Subject: Blank panels for 6U rack spaces

Hello,

We fit out server rooms and need a blank panel to close six free units at the front of a 19-inch rack. An open space lets hot exhaust air back to the intakes, and lets fingers and tools in. Our technicians also cut holes in some panels for switches and sockets, anywhere between the rails. Those parts clamp on up to 4 mm.

The racks follow IEC 60297: 482.6 mm front width, 44.45 mm units, a 450 mm opening and hole columns 465.1 mm apart. In older racks that last spacing is out by up to 2 mm either way. The rails are tapped M6, and we supply the screws with 16 mm washers. Panels above and below stop 0.4 mm short of the shared boundary. Ours must come out without touching them, yet leave no gap wider than 3 mm.

One person fits it, holding it with one hand and driving screws with the other, so please stay under 1.2 kg. People lean on these panels. A 50 N push anywhere between the rails must not move the face in by more than 5 mm, because connectors sit close behind, and it must spring back.

The rooms are dry, and fronts are wiped with a damp cloth. The neighbouring fronts are black metal with a fine horizontal grain. Ours should match, edges included, and the colour mustn't flake.

We expect to take 2,000 a year, at no more than 15 euros each. We know you are a sheet-metal shop with a small crew. There is no budget for dedicated dies, and we'd like little handwork per panel.

Regards,
Purchasing, server room fit-out

The designer's answer:

**What the space and the hand ask for**

Six units make a space of 6 × 44.45 = 266.7 mm. The neighbours stop 0.4 mm short of each boundary, and I do the same, so the panel is 265.9 mm high with 0.8 mm to each neighbour. The width is the standard 482.6 mm. Across a 450 mm opening, each end then laps its rail by 16.3 mm, and that lap closes the ends against air without a seal.

The load that matters is the 50 N push, and "anywhere" makes it harder than it looks. The worst place is the middle of a long edge, where the panel bends and twists together. I can't rely on every installer tightening the screws well, so I treat the ends as pinned at the hole columns, 465.1 mm apart. The panel's own weight is small beside this.

**Flat plate or folded tray**

The obvious way to save metal is a thin sheet with its long edges folded back. The folds would have to stop short of the rails, and they would take a strip along the top and bottom where the technicians want to seat sockets flat. They also add two bends to every panel, 4,000 a year, for a small crew working to 15 euros. A flat plate has none of this. It gets its stiffness from thickness alone, its back is plain, and it can go in either way up.

So how thick? At 3.04 mm, within the tolerance of 3 mm stock sheet, in aluminium:

- Second moment: 265.9 × 3.04³ / 12 = 623 mm⁴.
- Push at the centre: 50 × 465.1³ / (48 × 70,000 × 623) = 2.4 mm.
- Extra twist for a push at the edge: each half of the panel carries 25 N × 133 mm over 232 mm of length, which turns it 0.012 rad and adds 1.6 mm at the edge.

That is about 4.0 mm in all, against 5 mm allowed. Deflection goes with the cube of thickness, so the limit falls at about 2.8 mm. A 2.5 mm plate would move about 7 mm. A 4 mm plate would be stiffer, but it weighs about 1.4 kg and breaks the one-hand limit.

The same sum settles the material. Steel needs about 2 mm to pass, and that panel weighs 2.0 kg. A rigid plastic with a modulus near 2,300 MPa needs almost 9 mm, more than twice what the switches can clamp. Aluminium at 3.04 mm weighs 1.05 kg and leaves clamping room to spare.

I choose 5052-H32. The bending stress for a central push is 50 × 465.1 / 4 divided by 265.9 × 3.04² / 6, or 14 MPa. Even if only a quarter of the width carried an edge push, it would see 57 MPa. The yield strength is about 160 MPa or more, so the panel springs back.

**Four slots and a washer**

Round holes don't suit the older racks. With the panel centred, a 2 mm spacing error puts each screw 1 mm off. A 7.1 mm round hole gives an M6 shank only 0.55 mm each way. I therefore use closed slots, 10.3 mm long across the panel and 7.1 mm wide. The straight part is 3.2 mm long, so each screw can sit 1.6 mm either side of centre wherever it lies in the slot's height. The width stays inside the standard's 6.8 to 7.3 mm after cutting and finishing.

A longer slot would cost metal at the end of the plate. The slot centre is 8.75 mm from the end, which leaves a web of 3.6 mm. I want at least one sheet thickness there, both for cutting and for handling. A 12 mm slot would leave 2.75 mm.

Next, which rail holes? The outermost pair looks natural because it holds the corners down. But those holes lie 6.35 mm from the boundary, 5.95 mm from the panel's edge, and the customer's washer has a radius of 8 mm. It would stand 2 mm past the edge and lie over the neighbour, which must not be disturbed. I go in to the third hole from each boundary, 38.1 mm in. The slots are then 190.5 mm apart and 37.7 mm from the long edges, and the washers lie well inside those edges. The second holes would also clear. The price of going inward is that nothing clamps the corners, so the plate has to be flat.

With M6 screws the panel can sit 0.55 mm high or low. Counting a slight tilt, the gap to a centred neighbour then runs from about 0.2 to 1.4 mm. On its screws the panel never touches, and the gap stays far enough under 3 mm that I can leave out a foam strip.

**Cut first, colour last**

At 2,000 a year with no money for dies, the outline and slots are laser-cut in one set-up, slots first while the sheet still holds the part steady. A turret press could do it too, but it parts a long edge in overlapping bites. The marks would show through a thin finish unless someone ground them off. The laser asks for little here: slots wider than the sheet is thick, the web already mentioned, and corners eased to 1 mm so that the beam doesn't dwell and the corner doesn't catch a hand.

The blank then goes through a brush deburring machine and under an abrasive belt, fed lengthwise to lay the grain. Both need a flat piece with nothing standing out, which is another point for the plain plate.

For the colour I weigh powder coating against black anodising. Powder would bury the grain, and it can chip at the edges. Anodising follows the grain, colours the cut edges and slots as well, and is part of the metal's surface, so it doesn't flake when wiped. I ask for a sealed layer of 15 to 25 micrometres. It has to come after all cutting, or the edges would be bright.

**Into the rack**

There is nothing to join in the shop and the panel itself has no bought parts, since the customer supplies the screws and washers. The installer holds the panel against the rails, grained face out, starts the two lower screws, then the two upper ones, evens the gaps and tightens. If a screw works loose, the upper side of its slot hangs on the shank.

**Check against the email**

- Rack fit, 482.6 × 265.9 mm on 465.1 mm hole columns: met.
- Spacing error of 2 mm: met. Each slot has 1.6 mm either way and needs 1 mm.
- Out without touching the neighbours: missed so far. On its screws the panel clears them by about 0.2 mm at worst, but once the screws are out only the hand keeps it clear. The pins and suction cup named below have yet to prove that they can.
- No gap over 3 mm: met, about 1.4 mm at worst between panels. Flatness against the rails is to be checked on the first batch; I ask for 0.8 mm.
- Under 1.2 kg: met, 1.05 kg.
- 50 N anywhere, 5 mm at most: met by calculation, about 4.0 mm at the middle of a long edge. This is for an uncut panel; large holes will soften it, so the movement with the buyer's largest cut-outs is to be worked out before release, and cut panels are to be tested.
- Springs back: met for an uncut panel, on the stress above.
- Holes anywhere between the rails, clamping up to 4 mm: met, 3.04 mm with a plain back.
- Match to the neighbouring fronts: to be tested against a sample. Holes cut later fall short until their edges are covered or blackened.
- Wiping without flaking: to be tested.
- 15 euros: not costed; sheet, cutting, brushing and anodising are still to be priced. One flat piece, no dies, no bends and no joining all serve it, and keep handwork to feeding the machines, hanging panels for anodising, and packing.

Three weak spots remain. The panel has no grip, so a flat hand must hold it while the last screws come out, and it can slip onto a foot. Before release it needs two headless M6 pins, put in place of the upper screws first to carry it clear of its neighbours, and a suction cup to draw it forward. The cup's hold on the grain has to be tried, and so do the pins, since any sag in their threads eats into the 0.2 mm to spare. Holes cut later will show bright metal at their edges, which falls short of the match; any edge that a fitting's rim leaves in sight needs blackening. And the oxide insulates, so a site that wants the panel earthed needs a toothed washer against the panel under one screw, and a test of the contact. With mains switches or sockets fitted, earthing is no longer a choice: the panel needs its own earth lead, bolted through it onto bared metal and tested before power goes on, which costs one more hole. The technicians drill it along with their cut-outs, since a hole made in the shop would stand open in every panel that stays blank. A sheet in each carton has to tell them to do so, and to fit and test the lead. The model printed after this text doesn't yet have the pins, the suction cup or that sheet.

design.py (build123d, millimetres) builds the pieces and their assembly, and ends with product, the parts list, where each made piece names the folder of its shop programs. Its other words: bodies: what moves as one, the first standing still; order: each copy with the way it comes from, and how far; stands: false if it is held, hung or bolted down; mounted: what a wall, door or bench holds; part_of: the larger machine; yearly: how many are made in a year; spec: the ratings, loads, sizes and flows of such a product; tools: tool points with their payload.

FILE: design.py
from build123d import *


# 19-inch rack, EIA-310 / IEC 60297
RACK_UNIT = 44.45
UNITS = 6
PANEL_GAP = 0.8  # between neighbouring panels
RAIL_HOLE_SPAN = 465.1  # from one rail's holes to the other's
RAIL_HOLE_INSET = 38.1  # from a unit's boundary to its third hole

# Plate
WIDTH = 482.6
HEIGHT = UNITS * RACK_UNIT - PANEL_GAP
THICKNESS = 3.04
CORNER_RADIUS = 1

# Mounting slots, IEC 60297, for M6, 10-32 or 12-24 rack screws
SLOT_LENGTH = 10.3
SLOT_WIDTH = 7.1  # stays within the standard's 6.8 to 7.3 after cutting and anodising
SLOT_PITCH = UNITS * RACK_UNIT - 2 * RAIL_HOLE_INSET


def make_panel():
    """Flat plate, front face up, with two mounting slots at each end."""
    with BuildPart() as panel:
        # The front's lengthwise grain and the deburred edges are a finish, drawn plain
        # The back is plain and bears on the rack's rails
        with BuildSketch():
            Rectangle(WIDTH, HEIGHT)
        extrude(amount=THICKNESS)
        fillet(panel.edges().filter_by(Axis.Z), CORNER_RADIUS)

        with BuildSketch():
            with GridLocations(RAIL_HOLE_SPAN, SLOT_PITCH, 2, 2):
                SlotOverall(SLOT_LENGTH, SLOT_WIDTH)
        extrude(amount=THICKNESS, mode=Mode.SUBTRACT)
    return panel.part


if __name__ == "__main__":
    panel = make_panel()
    assembly = Compound(children=[
        Location((0, 0, 0)) * panel,  # Panel-1
    ])

product = {
    "name": "6U flat aluminium blank panel for a 19-inch rack",
    "yearly": 2000,
    "pieces": {
        "Panel": {"folder": "panel", "material": "aluminium 5052-H32", "finish": "black anodised aluminium"},
    },
    "bodies": {"panel": ["Panel-1"]},
    "order": [{"put": ["Panel-1"]}],
    "part_of": "19-inch rack",
    "stands": False,
    "mounted": ["Panel-1"],  # on the rails, by four of the rack's screws and washers
    "spec": {
        "size": [WIDTH, HEIGHT, THICKNESS],
        "grams": 1050,
        "mates": [["Panel-1", f"rack 19 {UNITS}U"]],
        # It has no grip: a flat hand holds it while the rack's screws are undone
        "swap": {"pull": [0, 0, 1], "grip": "Panel-1", "tools": True},
        "loads": [{"on": "Panel-1", "newtons": 50, "way": [0, 0, -1], "at": [0, 0, THICKNESS]}],
    },
}
